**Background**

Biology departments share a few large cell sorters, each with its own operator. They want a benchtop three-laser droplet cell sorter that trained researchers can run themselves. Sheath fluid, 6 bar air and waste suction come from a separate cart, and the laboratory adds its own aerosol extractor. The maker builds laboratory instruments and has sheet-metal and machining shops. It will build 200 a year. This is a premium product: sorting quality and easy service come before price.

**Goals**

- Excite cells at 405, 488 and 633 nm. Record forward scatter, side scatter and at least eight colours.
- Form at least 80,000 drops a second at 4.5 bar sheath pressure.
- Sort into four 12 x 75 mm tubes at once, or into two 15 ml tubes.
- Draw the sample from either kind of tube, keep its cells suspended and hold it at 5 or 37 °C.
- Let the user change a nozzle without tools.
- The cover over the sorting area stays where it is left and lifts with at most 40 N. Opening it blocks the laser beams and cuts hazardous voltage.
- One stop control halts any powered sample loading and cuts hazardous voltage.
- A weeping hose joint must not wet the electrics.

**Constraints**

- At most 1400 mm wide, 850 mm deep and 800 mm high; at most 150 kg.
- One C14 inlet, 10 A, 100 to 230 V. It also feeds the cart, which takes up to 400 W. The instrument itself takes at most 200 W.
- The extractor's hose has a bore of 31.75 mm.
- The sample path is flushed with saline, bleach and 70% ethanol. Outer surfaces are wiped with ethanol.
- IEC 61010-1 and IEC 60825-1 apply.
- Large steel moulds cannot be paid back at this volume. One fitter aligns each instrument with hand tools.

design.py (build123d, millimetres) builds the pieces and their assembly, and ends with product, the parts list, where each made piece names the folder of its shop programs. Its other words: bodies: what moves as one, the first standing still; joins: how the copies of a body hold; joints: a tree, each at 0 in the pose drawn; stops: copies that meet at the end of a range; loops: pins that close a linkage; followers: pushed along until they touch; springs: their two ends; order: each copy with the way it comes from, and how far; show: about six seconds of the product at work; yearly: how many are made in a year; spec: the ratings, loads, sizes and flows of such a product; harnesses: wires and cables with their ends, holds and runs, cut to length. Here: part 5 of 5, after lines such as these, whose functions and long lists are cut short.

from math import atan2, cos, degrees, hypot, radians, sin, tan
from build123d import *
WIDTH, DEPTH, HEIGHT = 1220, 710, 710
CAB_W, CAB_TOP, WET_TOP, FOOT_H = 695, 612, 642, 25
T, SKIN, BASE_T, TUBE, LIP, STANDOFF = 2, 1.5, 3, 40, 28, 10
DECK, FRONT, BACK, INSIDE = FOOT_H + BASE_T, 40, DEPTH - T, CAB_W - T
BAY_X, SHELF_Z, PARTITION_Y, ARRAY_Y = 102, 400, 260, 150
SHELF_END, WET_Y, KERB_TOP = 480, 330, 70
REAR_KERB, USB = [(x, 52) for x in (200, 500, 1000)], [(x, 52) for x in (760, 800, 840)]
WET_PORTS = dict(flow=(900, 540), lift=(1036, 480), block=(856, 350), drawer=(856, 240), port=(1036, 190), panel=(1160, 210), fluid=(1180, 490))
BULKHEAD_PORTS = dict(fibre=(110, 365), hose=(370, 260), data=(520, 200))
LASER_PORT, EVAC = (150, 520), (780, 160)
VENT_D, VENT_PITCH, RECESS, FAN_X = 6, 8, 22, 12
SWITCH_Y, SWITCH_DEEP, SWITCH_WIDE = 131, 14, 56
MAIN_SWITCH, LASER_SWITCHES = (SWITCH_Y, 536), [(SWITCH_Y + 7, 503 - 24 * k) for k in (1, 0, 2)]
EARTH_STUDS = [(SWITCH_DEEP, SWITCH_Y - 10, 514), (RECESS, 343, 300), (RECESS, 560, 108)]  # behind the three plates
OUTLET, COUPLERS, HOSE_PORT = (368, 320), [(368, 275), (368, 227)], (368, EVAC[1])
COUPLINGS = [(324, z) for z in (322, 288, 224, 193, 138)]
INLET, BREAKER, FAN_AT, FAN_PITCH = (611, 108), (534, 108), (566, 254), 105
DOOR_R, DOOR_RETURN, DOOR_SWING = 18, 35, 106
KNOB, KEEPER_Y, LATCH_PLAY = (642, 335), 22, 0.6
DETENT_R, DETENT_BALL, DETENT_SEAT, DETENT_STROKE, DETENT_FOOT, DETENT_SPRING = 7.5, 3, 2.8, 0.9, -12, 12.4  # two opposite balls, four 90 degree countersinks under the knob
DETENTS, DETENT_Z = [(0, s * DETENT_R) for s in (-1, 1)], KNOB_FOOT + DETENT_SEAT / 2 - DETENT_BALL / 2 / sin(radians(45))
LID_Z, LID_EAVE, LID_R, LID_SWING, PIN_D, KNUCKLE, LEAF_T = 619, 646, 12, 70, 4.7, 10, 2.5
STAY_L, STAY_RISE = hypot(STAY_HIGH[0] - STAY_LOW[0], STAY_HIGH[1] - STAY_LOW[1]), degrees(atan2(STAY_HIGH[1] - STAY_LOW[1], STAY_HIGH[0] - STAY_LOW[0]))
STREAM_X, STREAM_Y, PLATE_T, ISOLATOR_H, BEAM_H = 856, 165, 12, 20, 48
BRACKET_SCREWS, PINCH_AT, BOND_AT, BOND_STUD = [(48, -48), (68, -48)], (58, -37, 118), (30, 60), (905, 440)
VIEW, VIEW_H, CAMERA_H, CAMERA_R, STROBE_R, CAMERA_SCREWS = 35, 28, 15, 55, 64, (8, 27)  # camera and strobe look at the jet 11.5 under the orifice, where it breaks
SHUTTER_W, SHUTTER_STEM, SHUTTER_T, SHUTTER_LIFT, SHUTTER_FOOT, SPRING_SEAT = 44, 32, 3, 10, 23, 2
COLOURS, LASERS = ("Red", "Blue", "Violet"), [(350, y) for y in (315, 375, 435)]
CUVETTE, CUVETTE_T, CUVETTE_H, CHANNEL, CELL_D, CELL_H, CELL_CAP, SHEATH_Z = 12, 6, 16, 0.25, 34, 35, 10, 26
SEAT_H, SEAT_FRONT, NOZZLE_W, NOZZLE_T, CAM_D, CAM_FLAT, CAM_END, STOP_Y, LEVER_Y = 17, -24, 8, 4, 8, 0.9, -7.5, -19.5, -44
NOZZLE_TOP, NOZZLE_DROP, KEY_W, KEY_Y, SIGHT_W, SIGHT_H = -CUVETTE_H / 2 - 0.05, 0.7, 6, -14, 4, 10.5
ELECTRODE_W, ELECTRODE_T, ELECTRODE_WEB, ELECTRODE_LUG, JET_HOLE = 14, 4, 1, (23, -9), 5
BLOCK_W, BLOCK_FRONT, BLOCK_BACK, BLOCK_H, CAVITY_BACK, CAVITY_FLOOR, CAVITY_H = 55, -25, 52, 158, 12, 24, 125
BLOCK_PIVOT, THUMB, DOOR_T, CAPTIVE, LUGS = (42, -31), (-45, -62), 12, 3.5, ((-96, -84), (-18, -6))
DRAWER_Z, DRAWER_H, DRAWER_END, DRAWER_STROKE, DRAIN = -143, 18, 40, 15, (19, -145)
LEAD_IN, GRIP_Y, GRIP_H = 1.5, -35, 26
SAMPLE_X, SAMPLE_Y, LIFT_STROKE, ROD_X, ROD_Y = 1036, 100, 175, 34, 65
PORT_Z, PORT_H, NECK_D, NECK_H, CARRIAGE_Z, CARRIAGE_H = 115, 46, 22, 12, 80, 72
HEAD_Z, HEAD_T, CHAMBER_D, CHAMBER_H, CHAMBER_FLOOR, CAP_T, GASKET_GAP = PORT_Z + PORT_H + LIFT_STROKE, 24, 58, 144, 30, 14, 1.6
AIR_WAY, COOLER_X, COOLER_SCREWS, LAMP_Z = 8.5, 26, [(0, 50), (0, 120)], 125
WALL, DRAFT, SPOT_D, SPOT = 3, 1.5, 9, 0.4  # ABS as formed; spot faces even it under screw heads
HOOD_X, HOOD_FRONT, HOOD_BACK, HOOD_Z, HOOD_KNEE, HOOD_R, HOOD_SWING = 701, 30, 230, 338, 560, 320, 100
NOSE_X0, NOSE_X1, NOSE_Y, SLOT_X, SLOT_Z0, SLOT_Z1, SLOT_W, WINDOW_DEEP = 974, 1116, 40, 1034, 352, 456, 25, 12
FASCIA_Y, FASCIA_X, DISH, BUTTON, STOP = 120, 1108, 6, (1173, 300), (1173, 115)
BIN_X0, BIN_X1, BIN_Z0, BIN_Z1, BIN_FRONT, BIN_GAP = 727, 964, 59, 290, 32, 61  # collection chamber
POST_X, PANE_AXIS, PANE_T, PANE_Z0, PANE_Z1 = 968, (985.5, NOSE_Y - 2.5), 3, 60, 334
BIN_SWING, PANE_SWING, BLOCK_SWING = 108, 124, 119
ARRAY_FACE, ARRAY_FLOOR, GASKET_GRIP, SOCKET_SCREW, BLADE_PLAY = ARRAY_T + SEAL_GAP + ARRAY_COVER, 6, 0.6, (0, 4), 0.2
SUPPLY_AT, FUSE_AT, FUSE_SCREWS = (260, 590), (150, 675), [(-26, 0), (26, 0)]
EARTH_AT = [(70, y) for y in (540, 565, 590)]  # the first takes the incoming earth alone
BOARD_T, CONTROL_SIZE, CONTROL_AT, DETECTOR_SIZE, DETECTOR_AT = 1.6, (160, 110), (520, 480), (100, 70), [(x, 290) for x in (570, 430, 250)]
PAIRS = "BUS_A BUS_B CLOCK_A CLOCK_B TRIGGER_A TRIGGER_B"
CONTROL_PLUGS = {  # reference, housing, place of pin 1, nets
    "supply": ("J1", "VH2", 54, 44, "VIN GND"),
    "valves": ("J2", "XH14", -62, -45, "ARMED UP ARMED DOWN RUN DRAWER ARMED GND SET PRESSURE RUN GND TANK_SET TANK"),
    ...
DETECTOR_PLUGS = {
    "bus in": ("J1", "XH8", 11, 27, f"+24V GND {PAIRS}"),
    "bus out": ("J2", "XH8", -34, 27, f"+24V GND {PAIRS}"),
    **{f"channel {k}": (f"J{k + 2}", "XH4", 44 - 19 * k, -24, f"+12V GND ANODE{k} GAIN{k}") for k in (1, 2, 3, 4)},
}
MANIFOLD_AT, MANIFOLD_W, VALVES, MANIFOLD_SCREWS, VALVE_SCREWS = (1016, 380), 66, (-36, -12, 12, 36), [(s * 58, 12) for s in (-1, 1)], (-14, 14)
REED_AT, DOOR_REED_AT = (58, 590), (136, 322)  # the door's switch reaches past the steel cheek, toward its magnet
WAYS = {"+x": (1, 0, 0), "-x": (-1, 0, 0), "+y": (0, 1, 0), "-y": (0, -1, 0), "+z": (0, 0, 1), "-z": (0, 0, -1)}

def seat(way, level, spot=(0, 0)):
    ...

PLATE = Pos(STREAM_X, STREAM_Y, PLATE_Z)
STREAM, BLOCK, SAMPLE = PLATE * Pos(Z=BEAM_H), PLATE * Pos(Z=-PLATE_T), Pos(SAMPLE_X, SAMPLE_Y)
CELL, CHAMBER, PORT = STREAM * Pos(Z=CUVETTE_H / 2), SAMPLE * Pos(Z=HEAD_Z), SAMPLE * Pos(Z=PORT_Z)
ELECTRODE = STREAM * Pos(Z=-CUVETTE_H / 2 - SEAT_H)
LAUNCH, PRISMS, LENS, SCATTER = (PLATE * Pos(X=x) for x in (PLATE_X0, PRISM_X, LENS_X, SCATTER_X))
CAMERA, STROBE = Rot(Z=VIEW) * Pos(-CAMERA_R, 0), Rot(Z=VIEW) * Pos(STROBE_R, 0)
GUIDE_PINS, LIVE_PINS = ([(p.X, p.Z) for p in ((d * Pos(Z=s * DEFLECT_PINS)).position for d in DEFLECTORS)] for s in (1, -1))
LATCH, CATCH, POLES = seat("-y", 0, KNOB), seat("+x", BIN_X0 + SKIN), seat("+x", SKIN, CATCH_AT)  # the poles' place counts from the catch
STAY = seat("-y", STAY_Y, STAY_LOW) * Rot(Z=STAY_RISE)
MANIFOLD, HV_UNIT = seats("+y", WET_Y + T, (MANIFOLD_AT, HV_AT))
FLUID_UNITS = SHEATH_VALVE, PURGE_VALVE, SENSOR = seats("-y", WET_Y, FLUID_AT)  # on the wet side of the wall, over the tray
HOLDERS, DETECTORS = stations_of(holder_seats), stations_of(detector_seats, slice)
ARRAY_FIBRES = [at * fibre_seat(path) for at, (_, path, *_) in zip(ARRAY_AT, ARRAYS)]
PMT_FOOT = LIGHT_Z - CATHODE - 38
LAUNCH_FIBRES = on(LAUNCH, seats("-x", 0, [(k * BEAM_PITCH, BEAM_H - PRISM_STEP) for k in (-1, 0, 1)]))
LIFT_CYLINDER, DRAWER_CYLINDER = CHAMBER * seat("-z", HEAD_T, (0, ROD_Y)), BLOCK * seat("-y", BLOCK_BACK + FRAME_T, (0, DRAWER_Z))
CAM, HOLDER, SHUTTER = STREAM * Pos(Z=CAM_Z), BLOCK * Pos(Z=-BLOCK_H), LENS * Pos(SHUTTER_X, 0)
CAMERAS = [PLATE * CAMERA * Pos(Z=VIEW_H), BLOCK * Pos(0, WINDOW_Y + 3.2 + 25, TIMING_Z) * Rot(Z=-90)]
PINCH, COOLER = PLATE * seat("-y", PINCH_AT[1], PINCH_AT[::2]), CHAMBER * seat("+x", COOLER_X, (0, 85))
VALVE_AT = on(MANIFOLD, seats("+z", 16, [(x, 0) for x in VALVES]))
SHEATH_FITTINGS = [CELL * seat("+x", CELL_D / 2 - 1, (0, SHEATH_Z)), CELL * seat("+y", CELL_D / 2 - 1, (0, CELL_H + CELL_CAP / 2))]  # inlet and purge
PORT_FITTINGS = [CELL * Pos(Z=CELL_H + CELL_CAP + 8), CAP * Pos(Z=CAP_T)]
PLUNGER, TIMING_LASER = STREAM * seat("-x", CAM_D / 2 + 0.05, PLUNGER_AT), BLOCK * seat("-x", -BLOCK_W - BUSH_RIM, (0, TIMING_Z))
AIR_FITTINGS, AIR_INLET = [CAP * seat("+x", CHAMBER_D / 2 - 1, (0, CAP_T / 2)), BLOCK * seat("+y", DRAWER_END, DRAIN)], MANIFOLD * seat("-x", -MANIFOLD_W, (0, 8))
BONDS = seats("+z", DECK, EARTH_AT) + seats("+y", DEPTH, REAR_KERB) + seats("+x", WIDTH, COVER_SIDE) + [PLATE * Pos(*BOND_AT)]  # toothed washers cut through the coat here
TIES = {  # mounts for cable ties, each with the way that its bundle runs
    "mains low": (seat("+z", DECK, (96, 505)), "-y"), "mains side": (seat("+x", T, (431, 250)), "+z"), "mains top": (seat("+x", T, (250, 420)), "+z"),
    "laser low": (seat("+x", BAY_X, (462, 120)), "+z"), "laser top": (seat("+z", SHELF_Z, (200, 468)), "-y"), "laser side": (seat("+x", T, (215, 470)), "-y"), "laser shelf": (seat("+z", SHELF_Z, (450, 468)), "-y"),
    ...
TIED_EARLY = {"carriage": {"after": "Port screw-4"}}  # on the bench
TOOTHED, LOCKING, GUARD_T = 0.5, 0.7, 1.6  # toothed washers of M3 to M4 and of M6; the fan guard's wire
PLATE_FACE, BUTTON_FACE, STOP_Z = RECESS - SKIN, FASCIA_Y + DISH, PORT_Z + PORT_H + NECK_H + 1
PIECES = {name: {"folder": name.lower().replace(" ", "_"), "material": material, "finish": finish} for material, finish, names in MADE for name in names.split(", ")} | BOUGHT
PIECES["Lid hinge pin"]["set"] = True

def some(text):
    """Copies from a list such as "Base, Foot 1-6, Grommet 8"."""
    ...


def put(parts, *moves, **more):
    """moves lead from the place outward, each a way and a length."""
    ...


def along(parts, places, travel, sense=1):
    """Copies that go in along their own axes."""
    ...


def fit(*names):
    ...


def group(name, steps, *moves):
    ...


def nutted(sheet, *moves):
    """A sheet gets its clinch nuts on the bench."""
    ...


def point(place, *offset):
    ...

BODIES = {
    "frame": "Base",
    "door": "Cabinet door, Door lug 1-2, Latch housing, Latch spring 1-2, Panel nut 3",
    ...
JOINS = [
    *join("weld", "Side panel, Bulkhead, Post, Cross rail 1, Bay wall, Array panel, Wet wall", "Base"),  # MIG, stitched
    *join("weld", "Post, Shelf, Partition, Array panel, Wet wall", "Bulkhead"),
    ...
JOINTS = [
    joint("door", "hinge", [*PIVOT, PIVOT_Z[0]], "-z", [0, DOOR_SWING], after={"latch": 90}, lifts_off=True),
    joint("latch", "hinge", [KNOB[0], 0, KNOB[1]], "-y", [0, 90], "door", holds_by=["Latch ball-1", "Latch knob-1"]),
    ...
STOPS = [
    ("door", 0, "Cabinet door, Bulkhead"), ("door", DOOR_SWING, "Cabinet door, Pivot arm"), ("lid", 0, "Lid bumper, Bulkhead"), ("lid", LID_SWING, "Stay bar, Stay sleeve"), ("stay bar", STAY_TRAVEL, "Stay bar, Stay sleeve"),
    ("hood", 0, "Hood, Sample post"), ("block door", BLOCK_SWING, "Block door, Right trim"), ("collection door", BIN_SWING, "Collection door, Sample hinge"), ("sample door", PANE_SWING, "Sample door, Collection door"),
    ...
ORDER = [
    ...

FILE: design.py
    {"group": "optics", "steps": [
        *put("Optical plate"), *put("Mount pin 1-2", "+z", 20), *put("@cell", "+z", 80), *put("Launch block, Prism mount, Scatter mount, Strobe post, Camera riser", "+z", 120), *put("Drop camera", "+z", 120),
        *put("@lens", "+z", 120), *put("Earth washer 10", "+z", 20), *fit("Mount screw", "Cell screw", "Camera screw", "Strobe screw", "Bond screw"),
        *put("Collimator 1-3", "-x", 20), *put("Prism 1-2", "-y", 60), *put("Obscuration bar", "-y", 60), *put("Scatter detector", "+x", 40), *along("Lamp 1", [PLATE * STROBE * seat("+x", 0)], 20),
        *nutted("Valve bracket", "-y", 40), *fit("Bracket screw"), *put("Pinch valve", "-y", 20), *fit("Pinch valve screw"), *put("Isolator 1-4", "-z", 20), *put("Isolator washer 1-4", "+z", 10), *fit("Optical plate screw"),
        *put("Beam shroud 2", "+z", 120), *group("shroud", put("Beam shroud 1") + put("Shroud strap", "+z", 120), "+z", 120), *fit("Shroud screw")]},
    *put("@optics", "+z", 3, "+x", 1030), *put("Isolator washer 5", "-z", 30, "+y", 560), *put("Isolator washer 6-8", "-z", 30, "-y", 240),
    *put("Isolator screw 1", "-z", 30, "+y", 560), *put("Isolator screw 2-4", "-z", 30, "-y", 240),
    # Ledge, collection chamber and sort block
    *put("Drip tray", "+z", 40, "-y", 330), *put("Lift foot", "+z", 40, "-y", 170), *put("Ledge", "+z", 40, "-y", 230), *fit("Ledge screw"),
    *group("bin", put("Chamber shell") + nutted("Chamber side", "+x", 30) + put("Chamber back", "+y", 130) + put("Door catch, Catch magnet", "-y", 60) + fit("Catch screw"), "-y", 330), *fit("Chamber back screw"),
    *put("Evacuation elbow", "+y", 30), *put("Hose nut 2", "-y", 30), *put("Large sample holder", "+z", 5, "-y", 300),
    *group("spare", put("Large collection holder") + put("Holder magnet 5-6", "+z", 50) + put("Magnet pin 5-6", "+z", 50), "+z", 5, "-y", 330),
    *group("block", [
        *put("Sort block"), *put("Thumbscrew insert", "-y", 60), *put("Plate socket 1-2, Camera window, Holder magnet 1-2", "+y", 50), *put("Window ring, Magnet pin 1-2", "+y", 50),
        *group("camera", put("Stream camera") + put("Lock ring 2", "-y", 30), "+y", 40), *put("Laser bush", "-x", 40), *fit("Bush screw"), *put("Timing laser", "-x", 40),
        *group("drawer unit", [
            *put("Drawer frame"), *put("Drawer cylinder, Drawer rod", "+y", 40), *put("Drawer rod nut", "-y", 15), *group("drawer", put("Aspirator drawer") + put("Hose fitting 2", "+y", 30), "-y", 30)], "+y", 70),
        *fit("Frame screw"), *put("Holder rail 1-2", "-z", 30), *fit("Rail screw"),
        *[step for k in (1, 2) for step in group(f"plate {k}", put(f"Deflection plate {k}") + put(f"Plate plug {k}, Plate plug {k + 2}", "+y", 20), "-y", 80)],
        *put("Block door", "-y", 40), *put("Block door pin 1", "+z", 40), *put("Block door pin 2", "-z", 90), *put("Thumbscrew", "-y", 40)], "-y", 280), *fit("Block screw"),
    *nutted("Chamber roof", "-y", 200), *fit("Roof screw"), *put("Left trim", "-y", 130), *put("Trim screw 1-2", "+x", 14, "+z", 50, "-y", 150),
    *group("tubes", put("Collection holder") + put("Holder magnet 3-4", "-y", 50) + put("Magnet pin 3-4", "-y", 50) + put("Collection tube 1-4", "+z", 90), "-y", 170),
    *group("bin door", nutted("Collection door") + put("Prefilter", "+y", 40), "-y", 40), *put("Door hinge, Door hinge leaf", "+x", 20), *fit("Door hinge screw"),
    # Sample station
    *group("post", nutted("Sample post") + put("Right trim", "-x", 20) + put("Trim screw 3-4", "-x", 14), "+x", 2, "-y", 330), *group("cheek", put("Sample cheek") + put("Door switch", "-x", 20), "+x", 160), *put("Bay screw 1-2", "-y", 20, "+x", 30, "-y", 300), *put("Bay screw 3-4", "-y", 320), *put("Tie mount 13", "-y", 20, "+x", 110),
    *put("Guide rod 1-2", "+z", 30, "-y", 170), *fit("Rod foot screw"), *put("Rod ring 1-2", "+z", 300),
    *group("carriage", [
        *put("Carriage"), *put("Guide bush 1-2", "+z", 30), *put("Guide bush 3-4, Tie mount 14", "-z", 30),
        *group("port", [
            *put("Loading port"), *put("Valve ring 5", "-z", 50), *put("Agitator, Agitator shaft", "-z", 80), *put("Holder spigot", "+z", 20), *fit("Motor screw", "Set screw"),
            *put("Spigot ring", "+z", 20), *put("Sample holder", "+z", 20), *put("Tube ring", "+z", 20)], "+z", 60), *fit("Port screw")], "+z", 580),
    *group("chamber", [
        *put("Sample chamber"), *put("Chamber ring", "-z", 20), *put("Tube gasket 1", "+z", 130), *put("Sight tube", "+z", 130), *put("Tube gasket 2", "+z", 20),
        *put("Chamber cap", "+z", 20), *fit("Chamber cap screw"), *put("Hose fitting 1", "+x", 20), *group("pickup", put("Port fitting 2") + put("Pickup line", "-z", 10), "+z", 140),
        *put("Lamp 2", "-x", 20), *put("Sample cooler", "+x", 20), *fit("Cooler screw"), *put("Thermal break", "-z", 40), *put("Lift head", "-z", 40), *fit("Chamber screw")], "+z", 320), *fit("Rod head screw"),
    *group("lift", put("Lift cylinder, Lift rod") + put("Lift rod nut", "-z", 30), "+z", 520), *put("Sample tube", "+z", 30, "-y", 120),
    *group("fascia", put("Fascia") + put("Block magnet 2", "+y", 20), "-y", 130), *put("Stop button, Stop button head, Light button, Light button cap", "-y", 70), *put("Panel nut 4-5", "+y", 60),
    *group("pane", put("Sample door") + put("Block magnet 1, Block magnet 4", "-x", 20) + put("Sample hinge, Sample hinge leaf", "-y", 20), "-y", 120),
    # Door, lid and covers
    *group("door", [*put("Cabinet door"), *put("Door lug 1-2", "+x", 30, "+y", 50), *put("Latch housing, Latch knob, Latch ball 1-2, Latch spring 1-2", "-y", 40), *put("Panel nut 3", "+y", 40), *put("Latch cam", "+y", 20), *put("Latch washer", "+y", 20), *fit("Latch screw")], "+z", 30, "-y", 60),
    *put("Mains guard", "+z", 40), *fit("Guard screw"), *put("Stay nut 1", "-y", 30, "+z", 60),  # this nut is run on last, with the lid held up
    *group("lid", [
        *put("Lid rim"), *put("Lid end", "+x", 40), *put("Lid rib", "+z", 100), *put("Lid roof", "+z", 100), *put("Lid hinge leaf 3-4, Lid bumper 1-2", "-z", 20),
        *put("Stay sleeve, Stay bar", "-z", 80), *put("Stay bolt 2", "-y", 30, "-z", 40), *put("Stay nut 2", "+y", 15, "-z", 40)], "+z", 90),
    *put("Lid hinge pin 1", "+y", 120), *put("Lid hinge pin 2", "-y", 120), *put("Stay bolt 1", "+y", 460),
    *group("cover", [
        *nutted("Wet cover"), *group("hood", put("Hood") + put("Block magnet 3", "+y", 30), "-y", 30), *put("Hood hinge 1-2, Hood hinge leaf 1-2", "+z", 30), *fit("Hood hinge screw"), *put("Hood strip", "-z", 20), *fit("Hood hinge nut")], "+x", 4, "-y", 110, "+z", 650),
    *put("Earth washer 7-9", "+x", 10), *fit("Cover screw"), *put("Rear panel", "+y", 30), *put("Earth washer 4-6", "+y", 10), *fit("Rear screw"),
]


# ---- Wiring, fibres and hoses
# In a run, a number is the free length to the next end or tie, and a point is where the fitter leads it.
def end(on, by, at, way="+z", **more):
    """at is a point and way the side that it faces, or at is a seat."""
    place = Pos(*at) * seat(way, 0) if isinstance(at, tuple) else at
    return {"on": some(on)[0], "by": by, "at": point(place), "out": list(place.z_axis.direction), "row": list(place.x_axis.direction), **more}


def plug(name, board=0):
    return {"board": f"Detector board-{board}" if board else "Control board-1", "ref": (DETECTOR_PLUGS if board else CONTROL_PLUGS)[name][0], "keyed": "printed label"}


def wall(port, u=0, v=0, sense=1):
    """Forward through a grommet of the wet wall, off its middle by u and v."""
    x, z = WET_PORTS[port]
    return [[x + u, WET_Y + 1 + 22 * s, z + v] for s in (sense, -sense)]


def bulkhead(port, u=0, v=0, sense=1):
    """Leftward through a grommet of the bulkhead."""
    y, z = BULKHEAD_PORTS[port]
    return [[INSIDE + 1 + 22 * s, y + u, z + v] for s in (sense, -sense)]


def harness(name, ends, runs, wires=(), cable=None, rise=7.5):
    ties = {tie: {"tie": f"Tie mount-{k}", "at": point(place, 0, 0, rise), "along": WAYS[way], **TIED_EARLY.get(tie, {})} for k, (tie, (place, way)) in enumerate(TIES.items(), 1) if any(tie in run for run in runs)}
    parts = {"wires": list(wires)} if wires else {"cables": [{**cable, "from": "a", "to": "b"}]}
    return {"name": name, "after": "@pane", "ends": ends, "holds": ties, "runs": [{"via": run, "cover": "ties"} if len(wires) > 3 and run[1] > 230 else run for run in runs], **parts}


def line(name, cable, a, b, *run):
    return harness(name, {"a": a, "b": b}, [["a", *run, "b"]], cable=cable)


def fan_out(name, *loads, size="AWG24"):
    """The wires from a plug of the control board, pin by pin, to the leads of its loads."""
    pins = [f"{load}.{k + 1}" for load, count in loads for k in range(count)]
    return [[net, f"a.{k}", pin, f"{size} {'red' if net in ('RUN', 'ARMED', '+24V', '+5V') else 'black' if net == 'GND' else 'blue'}", 1 if name == "chamber" else 0.2] for k, (net, pin) in enumerate(zip(CONTROL_PLUGS[name][-1].split(), pins), 1)]


def cores(nets, d=3):
    colours = ("red", "black", "white", "green", "yellow", "grey", "pink", "blue")
    return {"kind": f"{len(nets.split())}x0.14 screened cable", "d": d, "cores": [[net, str(k), str(k), colour, 0.1] for k, (net, colour) in enumerate(zip(nets.split(), colours), 1)]}


def terminals(y, **more):
    return end("Power supply", "screw", (SUPPLY_AT[0] - 99, SUPPLY_AT[1] + y, DECK + 18), row=WAYS["+y"], **more)


def fused(x):
    return end("Fuse block", "screw", (FUSE_AT[0] + x, FUSE_AT[1], DECK + 25), pitch=9.5, row=WAYS["+y"])


def hose(d, bore, kind="PU"):
    return {"kind": f"{kind} hose {d}x{bore}", "d": d}


def fitting(copy, *at):
    return end(copy, "fitting", *at)


def tail(copy, at, depth):
    return fitting(copy, (PLATE_FACE + depth, *at), "+x")


LIVE, NEUTRAL, EARTH = (f"1 mm2 {colour}" for colour in ("brown", "blue", "green-yellow"))
FIBRE, USB_CABLE, HIGH_VOLTAGE = {"kind": "fibre", "d": 2}, {"kind": "USB cable", "d": 4, "amps": 0.3}, "AWG24 red silicone 10 kV"
CHANNELS = [(1, 1, 210), (1, 3, 310), (2, 1, 310), (1, 2, 270), (2, 2, 350), (1, 4, 180), (3, 1, 325), (3, 2, 160), (3, 3, 340), (3, 4, 165)]
HARNESSES = [
    harness("Mains", {
        "inlet": end("Mains inlet", "spade 4.8 insulated", (PLATE_FACE + 20, *INLET), "+x", pitch=8), "breaker": end("Breaker", "spade 6.3 insulated", (PLATE_FACE + 30, *BREAKER), "+x", pitch=14),
        "switch": end("Main switch", "spade 4.8 insulated", (SWITCH_DEEP - SKIN + 32, *MAIN_SWITCH), "+x", pitch=7), "outlet": end("Cart outlet", "spade 4.8 insulated", (PLATE_FACE + 22, *OUTLET), "+x", pitch=8),
        "supply": terminals(-40, pitch=9.5), "zero": terminals(0), **{f"earth{k}": end(f"Earth screw {k}", "ring M4", (*at, DECK + TOOTHED + 3.2), "+x", row=WAYS["+z"]) for k, at in enumerate(EARTH_AT, 1)},
        **{f"stud{k}": end(f"Earth stud {k}", "ring M4", (x + 1, *at), way, row=WAYS["+x"]) for k, ((x, *at), way) in enumerate(zip(EARTH_STUDS, ("-z", "+z", "+y")), 1)}},
        [["inlet", 200, [120, 600, 90], "mains low"], ["breaker", 145, [110, 545, 80], "mains low"], ["supply", 130, [140, 545, 75], "mains low"], ["zero", 65, "supply"], *[[f"earth{k}", 50 + 25 * k, "mains low"] for k in (1, 2, 3)],
         ["mains low", 290, [66, 465, 60], [20, 431, 160], "mains side"], ["mains side", 180, [50, 425, 310], [85, 390, 325], "outlet"],
         ["mains side", 320, [15, 431, 350], [20, 330, 375], "mains top", 255, [40, 235, 510], [85, 180, 545], "switch"], ["mains top", 215, [50, 200, 425], [45, 125, 440], [24, 121, 480], "stud1"],
         ["mains side", 190, [45, 420, 335], [50, 365, 355], [34, 343, 333], "stud2"], ["stud3", 175, [40, 586, 108], [95, 575, 95], "mains low"]],
        [["L", "inlet.1", "breaker.1", LIVE, 6], ["L fused", "breaker.2", "switch.1", LIVE, 6], ["N", "inlet.2", "switch.2", NEUTRAL, 6],
         ["L on", "switch.3", "supply.1", LIVE, 6], ["N on", "switch.4", "supply.2", NEUTRAL, 6], ["L on", "supply.1", "outlet.1", LIVE, 5], ["N on", "supply.2", "outlet.2", NEUTRAL, 5],
         ["PE", "inlet.3", "earth1.1", EARTH], ["PE", "earth2.1", "supply.3", EARTH], ["PE", "earth2.1", "outlet.3", EARTH], ["GND>PE", "zero.1", "supply.3", EARTH],
         ["PE", "earth3.1", "stud2.1", EARTH], ["PE", "stud2.1", "stud1.1", EARTH], ["PE", "earth3.1", "stud3.1", EARTH]], rise=9.5),
    harness("Plate bond", {"a": end("Earth stud 4", "ring M4", (BOND_STUD[0], WET_Y - 1, BOND_STUD[1]), "+z", row=WAYS["-y"]), "b": end("Bond screw", "ring M4", tuple(point(BONDS[-1], 0, 0, TOOTHED)), "+y", row=WAYS["+z"]),
                           "c": end("Electrode screw", "ring M3", tuple(point(ELECTRODE, *ELECTRODE_LUG, 0)), "+x", row=WAYS["+z"])},
            [["a", 140, [900, 300, 478], "b"], ["b", 125, [901, 240, 438], [894, 190, 438], "c"]], [["PE", "a.1", "b.1", EARTH], ["PE", "b.1", "c.1", EARTH]]),
    harness("Fused feed", {"a": terminals(20, pitch=9.5), "b": fused(12)}, [["a", 130, [162, 645, 100], "b"]], [["+24V", "a.1", "b.1", "AWG16 red", 1.7], ["GND", "a.2", "b.2", "AWG16 black", 1.7]]),
    harness("Fan", {"a": fused(-12), "b": end("Fan", "lead", (FAN_X + T + 25, FAN_AT[0] + 40, FAN_AT[1] - 56), "+x")}, [["a", 230, [125, 640, 150], "b"]],
            [["+24V", "a.1", "b.1", "AWG24 red", 0.2], ["GND", "a.2", "b.2", "AWG24 black", 0.2]]),
    harness("Control supply", {"a": terminals(40, pitch=9.5), "b": plug("supply")},
            [["a", 500, [230, 625, 90], [450, 540, 50], "floor", 645, [650, 525, 120], *bulkhead("data", 7, -4, -1), [770, 570, 300], [770, 580, 500], "b"]],
            [["+24V>VIN", "a.1", "b.1", "AWG16 red", 2.5], ["GND", "a.2", "b.2", "AWG16 black", 2.5]], rise=6.5),
    harness("Lasers", {
        "supply": fused(0), **{f"switch{k}": end(f"Laser switch {k}", "solder", (SWITCH_DEEP - SKIN + 28, *at), "+x", pitch=5) for k, at in enumerate(LASER_SWITCHES, 1)},
        **{name: end(f"{name} laser", "lead", (x + 50, y, SHELF_Z + 25), "+x") for name, (x, y) in zip(COLOURS, LASERS)}},
        [["supply", 320, [145, 630, 125], [135, 490, 90], "laser low", 375, [115, 465, 330], [150, 505, 385], "laser top", 355, [150, 410, 450], [60, 300, 480], "laser side"],
         *[["laser side", 135, [45, 180, z - 8], [68, 155, z], f"switch{k}"] for k, (_, z) in enumerate(LASER_SWITCHES, 1)],
         ["laser top", 310, [260, 505, 415], [420, 510, 415], "laser shelf"], *[["laser shelf", 515 - y, [448, y + 15, 420], name] for name, (_, y) in zip(COLOURS, LASERS)]],
        [wire for k, name in enumerate(COLOURS, 1) for wire in (
            ["+24V", f"switch{k - 1}.1" if k > 1 else "supply.1", f"switch{k}.1", "AWG22 red", 0.5 * (4 - k)], [name, f"switch{k}.2", f"{name}.1", "AWG22 orange", 0.5], ["GND", "supply.2", f"{name}.2", "AWG22 black", 0.5])]),
    harness("Valves", {
        "a": plug("valves"), "down": end("Lift valve", "lead", VALVE_AT[1] * seat("-y", -48, (0, 12))),
        **{name: end(copy, "lead", at * seat("+y", 48, (0, 12))) for name, copy, at in zip(("drawer", "up", "sample", "tank"), ("Air valve", "Lift valve", "Sample regulator", "Sheath regulator"), VALVE_AT)}},
        [["a", 315, [770, 460, 400], [850, 380, 305], "valves"], ["valves", 275, [915, 375, 400], [975, 350, 462], "down"], *[["valves", 125 + x, name] for name, x in zip(("drawer", "up", "sample", "tank"), VALVES)]],
        fan_out("valves", ("up", 2), ("down", 2), ("drawer", 2), ("sample", 4), ("tank", 4))),
    harness("Fluid valves", {
        "a": plug("fluid"), "sheath": end("Sheath valve", "lead", SHEATH_VALVE * seat("-y", -13, (0, 25))), "purge": end("Purge valve", "lead", PURGE_VALVE * seat("+y", 13, (0, 25))),
        "sensor": end("Pressure sensor", "lead", SENSOR * seat("-y", -13, (0, 25)))},
        [["a", 750, [850, 545, 545], [1150, 440, 505], *wall("fluid", 7, 0), [1195, 295, 545], "fluid"], ["fluid", 80, "sheath"], ["fluid", 80, "purge"], ["fluid", 170, "sensor"]],
        fan_out("fluid", ("sheath", 2), ("purge", 2), ("sensor", 3))),
    harness("High-voltage control", {"a": plug("high voltage"), "b": end("High-voltage unit", "lead", HV_UNIT * seat("+z", 35, (0, -20)))}, [["a", 180, [765, 480, 435], "b"]], fan_out("high voltage", ("b", 5))),
    *[harness(f"Plate {k}", {"a": end("High-voltage unit", "lead", HV_UNIT * seat("+x", 35, (40 - 15 * k, 20))), "b": end(f"Plate socket {k}", "solder", BLOCK * seat("+y", BLOCK_BACK + 8, at))},
              [["a", 203 + 10 * k, [835, 368, 385 - 8 * k], *wall("block", 14 * k - 21, 4), "b"]], [[net, "a.1", "b.1", HIGH_VOLTAGE, 0.001]]) for k, (net, at) in enumerate(zip(("-6kV", "+6kV"), LIVE_PINS), 1)],
    harness("Drop charge", {"a": end("High-voltage unit", "lead", HV_UNIT * seat("+x", 35, (-25, 20))), "b": end("Sheath fitting 1", "solder", SHEATH_FITTINGS[0] * seat("+x", 4, (0, 6)))},
            [["a", 375, [850, 370, 490], *wall("flow", -7, -4), [880, 230, 545], "b"]], [["DROP_CHARGE", "a.1", "b.1", HIGH_VOLTAGE, 0.01]]),
    harness("Flow cell", {
        "a": plug("flow cell"), "pinch": end("Pinch valve", "lead", PINCH * seat("+y", 12, (0, 12))), "strobe": end("Lamp 1", "lead", PLATE * STROBE * seat("+x", 15, (0, VIEW_H))),
        "piezo": end("Piezo ring", "lead", CELL * seat("+y", 10, (0, CELL_H + CELL_CAP + 1.5))), "hood": end("Hood switch", "lead", (CAB_W + 6, REED_AT[0] + 14, REED_AT[1]), "+y")},
        [["a", 360, [800, 455, 540], [880, 400, 548], *wall("flow", -3, 7), "flow"], ["flow", 275, [830, 270, 600], [900, 150, 595], "pinch"], ["flow", 270, [830, 290, 540], [935, 250, 465], "strobe"],
         ["flow", 180, [825, 290, 570], [850, 215, 540], "piezo"], ["flow", 370, [730, 290, 590], "hood"]],
        fan_out("flow cell", ("pinch", 5), ("strobe", 2), ("piezo", 2), ("hood", 2))),
    harness("Timing laser", {"a": plug("timing"), "b": end("Timing laser", "lead", TIMING_LASER * Pos(Z=25))},
            [["a", 580, [800, 505, 490], [845, 400, 370], *wall("block", -5, -6), [790, 260, 330], [755, 200, 315], "b"]], fan_out("timing", ("b", 2))),
    harness("Sample chamber", {"a": plug("chamber"), "cooler": end("Sample cooler", "lead", COOLER * seat("+x", 30, (0, 14))), "lamp": end("Lamp 2", "lead", CHAMBER * seat("-x", -CHAMBER_D / 2 - 9, (0, LAMP_Z))),
                               "door": end("Door switch", "lead", (FASCIA_X - T - 6, DOOR_REED_AT[0] + 14, DOOR_REED_AT[1]), "+y")},
            [["a", 520, [850, 490, 530], [1020, 420, 495], *wall("lift", 7, 0), "chamber"], ["chamber", 220, [1080, 270, 420], "cooler"], ["chamber", 290, [1060, 280, 425], [995, 200, 450], [985, 125, 460], "lamp"],
             ["chamber", 245, [1092, 290, 370], [1098, 230, 325], "door"]], fan_out("chamber", ("cooler", 2), ("lamp", 2), ("door", 2))),
    harness("Agitator", {"a": plug("agitator"), "b": end("Agitator", "lead", PORT * seat("-z", 0))},
            [["a", 670, [850, 530, 470], [1020, 420, 230], *wall("port", 0, -3), "port", 240, [SAMPLE_X, 290, 85], [SAMPLE_X, 220, 72], "carriage", 85, [SAMPLE_X, SAMPLE_Y + 3, CARRIAGE_Z - 3], "b"]],
            fan_out("agitator", ("b", 2), size="AWG26 flex"), rise=6),
    harness("Panel", {"a": plug("panel"), "stop": end("Stop button", "screw", (STOP[0], BUTTON_FACE + 47, STOP[1]), "+y", pitch=8), "light": end("Light button", "screw", (BUTTON[0], BUTTON_FACE + 32, BUTTON[1]), "+y", pitch=8)},
            [["a", 695, [850, 515, 400], [1140, 420, 230], *wall("panel"), "panel"], ["panel", 290, [1150, 280, 280], [1173, 230, 150], "stop"], ["panel", 205, [1160, 260, 300], "light"]],
            fan_out("panel", ("stop", 2), ("light", 2), size="AWG22")),
    line("Bus 1", cores(f"BUS_SUPPLY>+24V GND {PAIRS}", 5), plug("bus"), plug("bus in", 1), 540, [765, 550, 390], [750, 530, 250], *bulkhead("data", 0, 6), [650, 490, 110], "bus", 190, [615, 350, 90]),
    *[line(f"Bus {k + 1}", cores(DETECTOR_PLUGS["bus in"][-1], 5), plug("bus out", k), plug("bus in", k + 1), 140 + 30 * k, [(DETECTOR_AT[k - 1][0] + DETECTOR_AT[k][0]) / 2, 320, 105]) for k in (1, 2)],

    *[line(f"Detector {k}", cores(DETECTOR_PLUGS[f"channel {channel}"][-1]), plug(f"channel {channel}", board), end(f"Photomultiplier {k}", "lead", at * seat("-z", PMT_FOOT)), length)
      for k, (at, (board, channel, length)) in enumerate(zip(DETECTORS, CHANNELS), 1)],
    line("Scatter", cores(DETECTOR_PLUGS["channel 4"][-1]), plug("channel 4", 2), end("Scatter detector", "lead", SCATTER * seat("+x", 44, (0, BEAM_H))),
         1225, [420, 330, 120], [600, 500, 190], *bulkhead("data", -7, -3, -1), [830, 470, 330], [900, 410, 520], *wall("flow", 7, 4), [975, 230, 510]),
    line("Computer", USB_CABLE, plug("bus") | {"ref": "J10"}, end("USB socket 1", "USB-C", (USB[0][0], BACK - 22, USB[0][1]), "-y"), 475, [790, 595, 400], [765, 610, 120]),
    line("Drop camera", USB_CABLE, end("Drop camera", "lead", CAMERAS[0] * Pos(-28, 0, CAMERA_H)), end("USB socket 2", "USB-C", (USB[1][0], BACK - 22, USB[1][1]), "-y"),
         975, [800, 170, 545], [870, 260, 555], *wall("flow", 0, 0, -1), [880, 480, 440], [810, 600, 110]),
    line("Stream camera", USB_CABLE, end("Stream camera", "lead", CAMERAS[1] * seat("-x", -35)), end("USB socket 3", "USB-C", (USB[2][0], BACK - 22, USB[2][1]), "-y"), 566, *wall("block", 4, -5, -1), [860, 480, 250], [845, 600, 90]),
    *[line(f"{name} fibre", FIBRE, end(f"{name} laser", "lead", (x - 50, y, SHELF_Z + 25), "-x"), end(f"Collimator {k}", "SMA", at * Pos(Z=12), keyed="jacket colour"),
           322 + 48 * k, [215 - 15 * k, y - 5, 455], *[[LASER_PORT[0] + 12 - 6 * k, PARTITION_Y + s, LASER_PORT[1]] for s in (20, -20)], [125, 205, 495])
      for k, (name, (x, y), at) in enumerate(zip(COLOURS, LASERS, LAUNCH_FIBRES), 1)],
    *[line(f"Collection fibre {k}", FIBRE, end("Objective", "lead", STREAM * seat("+y", 70, (8 - 4 * k, 0))), end(f"Collimator {k + 3}", "lead", at * Pos(Z=12)),
           length, [825, 290, 470 - 4 * k], [765, 260, 400 - 4 * k], [765, 150, 378 - 5 * k], *bulkhead("fibre", 0, 10 - 5 * k), *way)
      for k, (at, length, way) in enumerate(zip(ARRAY_FIBRES, (830, 1005, 1155), ([[560, 115, 378], [400, 125, 380], [350, 130, 365]], [[640, 120, 300], [620, 125, 110], [400, 130, 75]], [[650, 105, 300], [630, 110, 95], [290, 120, 60]])), 1)],
    line("Sheath in", hose(4, 2.5), tail("Fluid coupler 1", COUPLERS[0], 24), fitting("Sheath valve", SHEATH_VALVE * seat("+x", 20, (0, 36))),
         1605, *bulkhead("hose", 0, 8, -1), [900, 450, 272], [1150, 440, 330], *wall("fluid", 0, 7), [1185, 265, 560]),
    line("Sheath link", hose(4, 2.5), fitting("Sheath valve", SHEATH_VALVE * seat("-x", -20, (0, 36))), fitting("Pressure sensor", SENSOR * seat("+x", 20, (0, 36))), 46),
    line("Sheath", hose(4, 2.5), fitting("Pressure sensor", SENSOR * seat("-x", -20, (0, 36))), fitting("Sheath fitting 1", SHEATH_FITTINGS[0] * Pos(Z=16)), 220, [945, 250, 575], [940, 195, 525]),
    line("Purge", hose(4, 2.5), fitting("Sheath fitting 2", SHEATH_FITTINGS[1] * Pos(Z=16)), fitting("Purge valve", PURGE_VALVE * seat("-x", -20, (0, 36))), 265, [890, 250, 528], [1000, 275, 525]),
    line("Purge out", hose(4, 2.5), fitting("Purge valve", PURGE_VALVE * seat("+x", 20, (0, 36))), tail("Line coupling 2", COUPLINGS[2], 20),
         1505, [1150, 275, 505], *wall("fluid", -4, -6, -1), [1130, 425, 320], [900, 435, 255], *bulkhead("hose", 0, -8), [500, 345, 235]),
    line("Tank air", hose(4, 2.5), fitting("Sheath regulator", VALVE_AT[3] * Pos(Z=34)), tail("Line coupling 1", COUPLINGS[1], 20), 1130, [1035, 440, 350], [900, 425, 290], *bulkhead("hose", 7, 3), [500, 345, 280]),
    line("Sensor air", hose(4, 2.5), fitting("Sample regulator", VALVE_AT[2] * Pos(0, -6, 34)), fitting("Pressure sensor", SENSOR * Pos(Z=53)), 385, [1032, 420, 440], *wall("lift"), [1020, 245, 550]),
    line("Waste", hose(4, 2.5), fitting("Hose fitting 2", AIR_FITTINGS[1] * Pos(Z=14)), tail("Fluid coupler 2", COUPLERS[1], 24), 1015, *wall("drawer", 6, 4, -1), [800, 385, 250], *bulkhead("hose", 7, -4)),
    line("Air", hose(6, 4), tail("Air coupling 1", COUPLINGS[0], 20), fitting("Air inlet", AIR_INLET * Pos(Z=16)), 985, [560, 350, 262], *bulkhead("hose", -7, 0, -1), [830, 370, 290], [885, 350, 370]),
    line("Sample", hose(1.6, 0.25, "PEEK"), fitting("Port fitting 2", PORT_FITTINGS[1] * Pos(Z=10)), fitting("Pinch valve", PINCH * seat("+x", 19, (0, 40))), 140, [1010, 92, 548]),
    line("Injection", hose(1.6, 0.25, "PEEK"), fitting("Pinch valve", PINCH * seat("-x", -19, (0, 40))), fitting("Port fitting 1", PORT_FITTINGS[0] * Pos(Z=10)), 140, [865, 105, 575], [856, 145, 588]),
    line("Sample air", hose(4, 2.5), fitting("Sample regulator", VALVE_AT[2] * Pos(0, 6, 34)), fitting("Hose fitting 1", AIR_FITTINGS[0] * Pos(Z=14)), 530, [1048, 440, 430], *wall("lift", 0, 7), [1110, 210, 490], [1120, 130, 487]),
    *[line(f"Lift air {k}", hose(4, 2.5), fitting("Lift valve", VALVE_AT[1] * Pos(0, 12 * k - 18, 34)), fitting("Lift cylinder", LIFT_CYLINDER * seat("-y", -27, (0, z))),
           405, [1012 + 6 * k, 410 + 12 * k, 430], *wall("lift", 7 * k - 14, 7 - 7 * k)) for k, z in enumerate((8.5 - 88 - LIFT_STROKE, -8.5), 1)],
    *[line(f"Drawer air {k}", hose(4, 2.5), fitting("Air valve", VALVE_AT[0] * Pos(0, 12 * k - 18, 34)), fitting("Drawer cylinder", DRAWER_CYLINDER * seat("-y", -19.5, (0, z))),
           530 - 90 * k, [940, 450 - 15 * k, 310], [875, 400, 240], *wall("drawer", 7 - 7 * k, 7 * k - 14), *way) for k, (z, way) in enumerate(((-6, [[856, 240, 218]]), (6 - 48 - DRAWER_STROKE, [])), 1)],
    line("Evacuation", hose(35, 29, "PVC"), tail("Hose port", HOSE_PORT, 35), fitting("Evacuation elbow", (EVAC[0] - 45, HOSE_PORT[0], EVAC[1]), "-x"), 690),
]


def act(name, moved, grip, at, by, *curve):
    return {"act": name, "joint": moved, "from": curve[0][0], "to": curve[-1][0], "grip": some(grip)[0], "at": at, "by": by, "curve": curve, "source": "worked"}


SPEC = {
    "size": [WIDTH + 27, DEPTH + 28, HEIGHT], "grams": 132000, "volts": 230, "watts": 130, "bar": 5.2, "range_c": [4, 42],
    "mates": [["Sample holder-1", "12x75 hole"], ["Collection holder-1", "12x75 hole"], ["Large sample holder-1", "tube 15 hole"], ["Large collection holder-1", "tube 15 hole"], ["Cell cap-1", "1/4-28 port"]],
    "wetted": some("Cell body, Cell cap, Cuvette plate 1-2, Cuvette spacer 1-2, Nozzle, Jewel, Injection tube, Pickup line, Port fitting 1-2, Sheath fitting 1-2, Cuvette ring, Cell cap ring, Nozzle ring, Aspirator drawer, Hose fitting 2"),
    "meets": ["water", "ethanol", "bleach"],
    "flows": [
        {"of": "water", "bar": 5.2, "in": point(SHEATH_FITTINGS[0], 0, 0, 9), "out": point(CELL, 0, 0, 4), "bore": 0.9},  # sheath, as far as the cuvette
        {"of": "air", "bar": 6, "in": point(AIR_INLET, 0, 0, 14), "out": point(VALVE_AT[-1], 0, 0, -3), "bore": 3},
    ],
    "loads": [{"in": "Sample chamber-1", "bar": 5.2}, {"in": "Cell body-1", "bar": 5.2}, {"in": "Manifold-1", "bar": 6}],
    "work": [{"drive": "lift", "by": "fluid", "out": "lift", "travel": LIFT_STROKE, "newtons": 198, "rated": 247}],
    "acts": [
        act("key press", "power", "Main switch cap", [SWITCH_DEEP - SKIN - 7, *MAIN_SWITCH], ["the bought switch's spring and latch"], (0, 1.5), (2, 4), (2.4, 3), (3, 5)),
        act("lift the hood", "hood", "Hood", [SLOT_X, NOSE_Y + 4 + WALL, SLOT_Z1 + SLOT_W / 2 + 2], [some("Hood hinge, Hood hinge leaf"), "friction of the bought torque hinges"], (0, 28), (45, 30), (HOOD_SWING, 28)),
        act("turn the nozzle lever", "nozzle lever", "Nozzle lever", point(CAM, 0, LEVER_Y, 21), [some("Nozzle cam, Plunger ball"), some("Nozzle cam, Nozzle"), "Nozzle ring-1"], (0, 2.1), (20, 3.3), (55, 2), (75, 0.7), (90, 0.6)),
        act("draw the nozzle", "nozzle", "Nozzle", point(STREAM, 0, -35, NOZZLE_TOP - 2), [some("Nozzle, Nozzle seat"), "a film of saline"], (0, 0.5), (25, 0.2), (55, 0.1)),
        act("undo the thumbscrew", "thumbscrew", "Thumbscrew", point(BLOCK, THUMB[0], BLOCK_FRONT - DOOR_T - 20, THUMB[1]), [some("Thumbscrew, Block door")], (0, 120), (30, 5), (3780, 2)),
        act("open the collection door", "collection door", "Collection door", [BIN_X0 + SKIN / 2, 11, 215], ["Catch magnet-1"], (0, 0.5), (0.14, 0.5), (0.16, 15), (1, 4), (3, 0.5), (BIN_SWING, 0.5)),
        act("draw the tube holder", "holder", "Collection holder", point(HOLDER, 0, GRIP_Y + 4, -GRIP_H / 2), some("Holder magnet 1-4"), (0, 12), (1, 5.5), (4, 0.5), (60, 0.3)),
        act("open the sample door", "sample door", "Sample door", [NOSE_X1 - PANE_T / 2, FASCIA_Y - 16, 245], some("Block magnet 1-2"), (0, 12), (2, 2), (6, 0.2), (PANE_SWING, 0.1)),
        act("tube from hole", "tube", "Sample tube", point(SAMPLE, 0, 0, STOP_Z + 70), [some("Sample tube, Tube ring")], (0, 4), (14, 3.5), (17, 0.05), (30, 0.03)),
        act("turn the door's knob", "latch", "Latch knob", [KNOB[0], -13, KNOB[1]], [some("Latch knob, Latch ball 1"), some("Latch knob, Latch ball 2"), *some("Latch spring 1-2")], (0, 230), (2.5, 250), (11, 40), (79, 40), (87.5, -130), (90, -120)),
        act("draw a filter", "filter", "Filter holder 2", point(HOLDERS[1], 0, 0, ARRAY_FACE + 10), [some("Filter holder 2, Octagon gasket")], (0, 13), (28, 11), (30, 0.1), (40, 0.1)),
        act("strike the stop button", "stop", "Stop button head", [STOP[0], BUTTON_FACE - 32, STOP[1]], ["the bought switch's spring and latch"], (0, 8), (3, 25), (4, 12), (5, 20)),
    ],
}
product = {
    "name": "Benchtop three-laser cell sorter",
    "yearly": 200,
    "pieces": PIECES,
    "bodies": {name: some(parts) for name, parts in BODIES.items()},
    "joins": JOINS,
    "joints": JOINTS,
    "stops": [{"joint": name, "at": at, "between": some(parts)} for name, at, parts in STOPS],
    "loops": [{"between": ["stay bar", "lid"], "at": point(STAY, STAY_L, 0, 0), "axis": [0, 1, 0]}],
    "followers": [{"joint": "shutter", "between": ["Shutter-1", "Hood-1"], "toward": 1}, {"joint": "plunger", "between": ["Plunger ball-1", "Nozzle cam-1"], "toward": -1},
                  {"joint": "catch", "between": ["Catch magnet-1", "Collection door-1"], "toward": 1}, *[{"joint": f"detent {k}", "between": some(f"Latch ball {k}, Latch knob"), "toward": -1} for k in (1, 2)]],
    "springs": [{"copy": "Shutter spring-1", "from": ["frame", point(SHUTTER, 0, 0, -SPRING_SEAT)], "to": ["shutter", point(SHUTTER, 0, 0, SHUTTER_FOOT)]},
                *[{"copy": f"Latch spring-{k}", "from": ["door", point(LATCH, *at, DETENT_FOOT)], "to": [f"detent {k}", point(LATCH, *at, DETENT_FOOT + DETENT_SPRING)]} for k, at in enumerate(DETENTS, 1)]],
    "order": ORDER,
    "harnesses": HARNESSES,
    "show": [
        {"move": {"sample door": PANE_SWING}, "seconds": 0.6},
        {"move": {"sample door": 0}, "seconds": 0.5},
        {"move": {"lift": LIFT_STROKE}, "seconds": 1.2},
        {"light": True, "move": {"agitator": 720, "fan": 1440, "drawer": DRAWER_STROKE}, "seconds": 1, "steady": True},
        {"move": {"lift": 0, "drawer": 0, "latch": 90}, "seconds": 1.1},
        {"move": {"door": DOOR_SWING, "lid": LID_SWING, "hood": HOOD_SWING, "collection door": BIN_SWING}, "seconds": 1.6},
    ],
    "spec": SPEC,
}
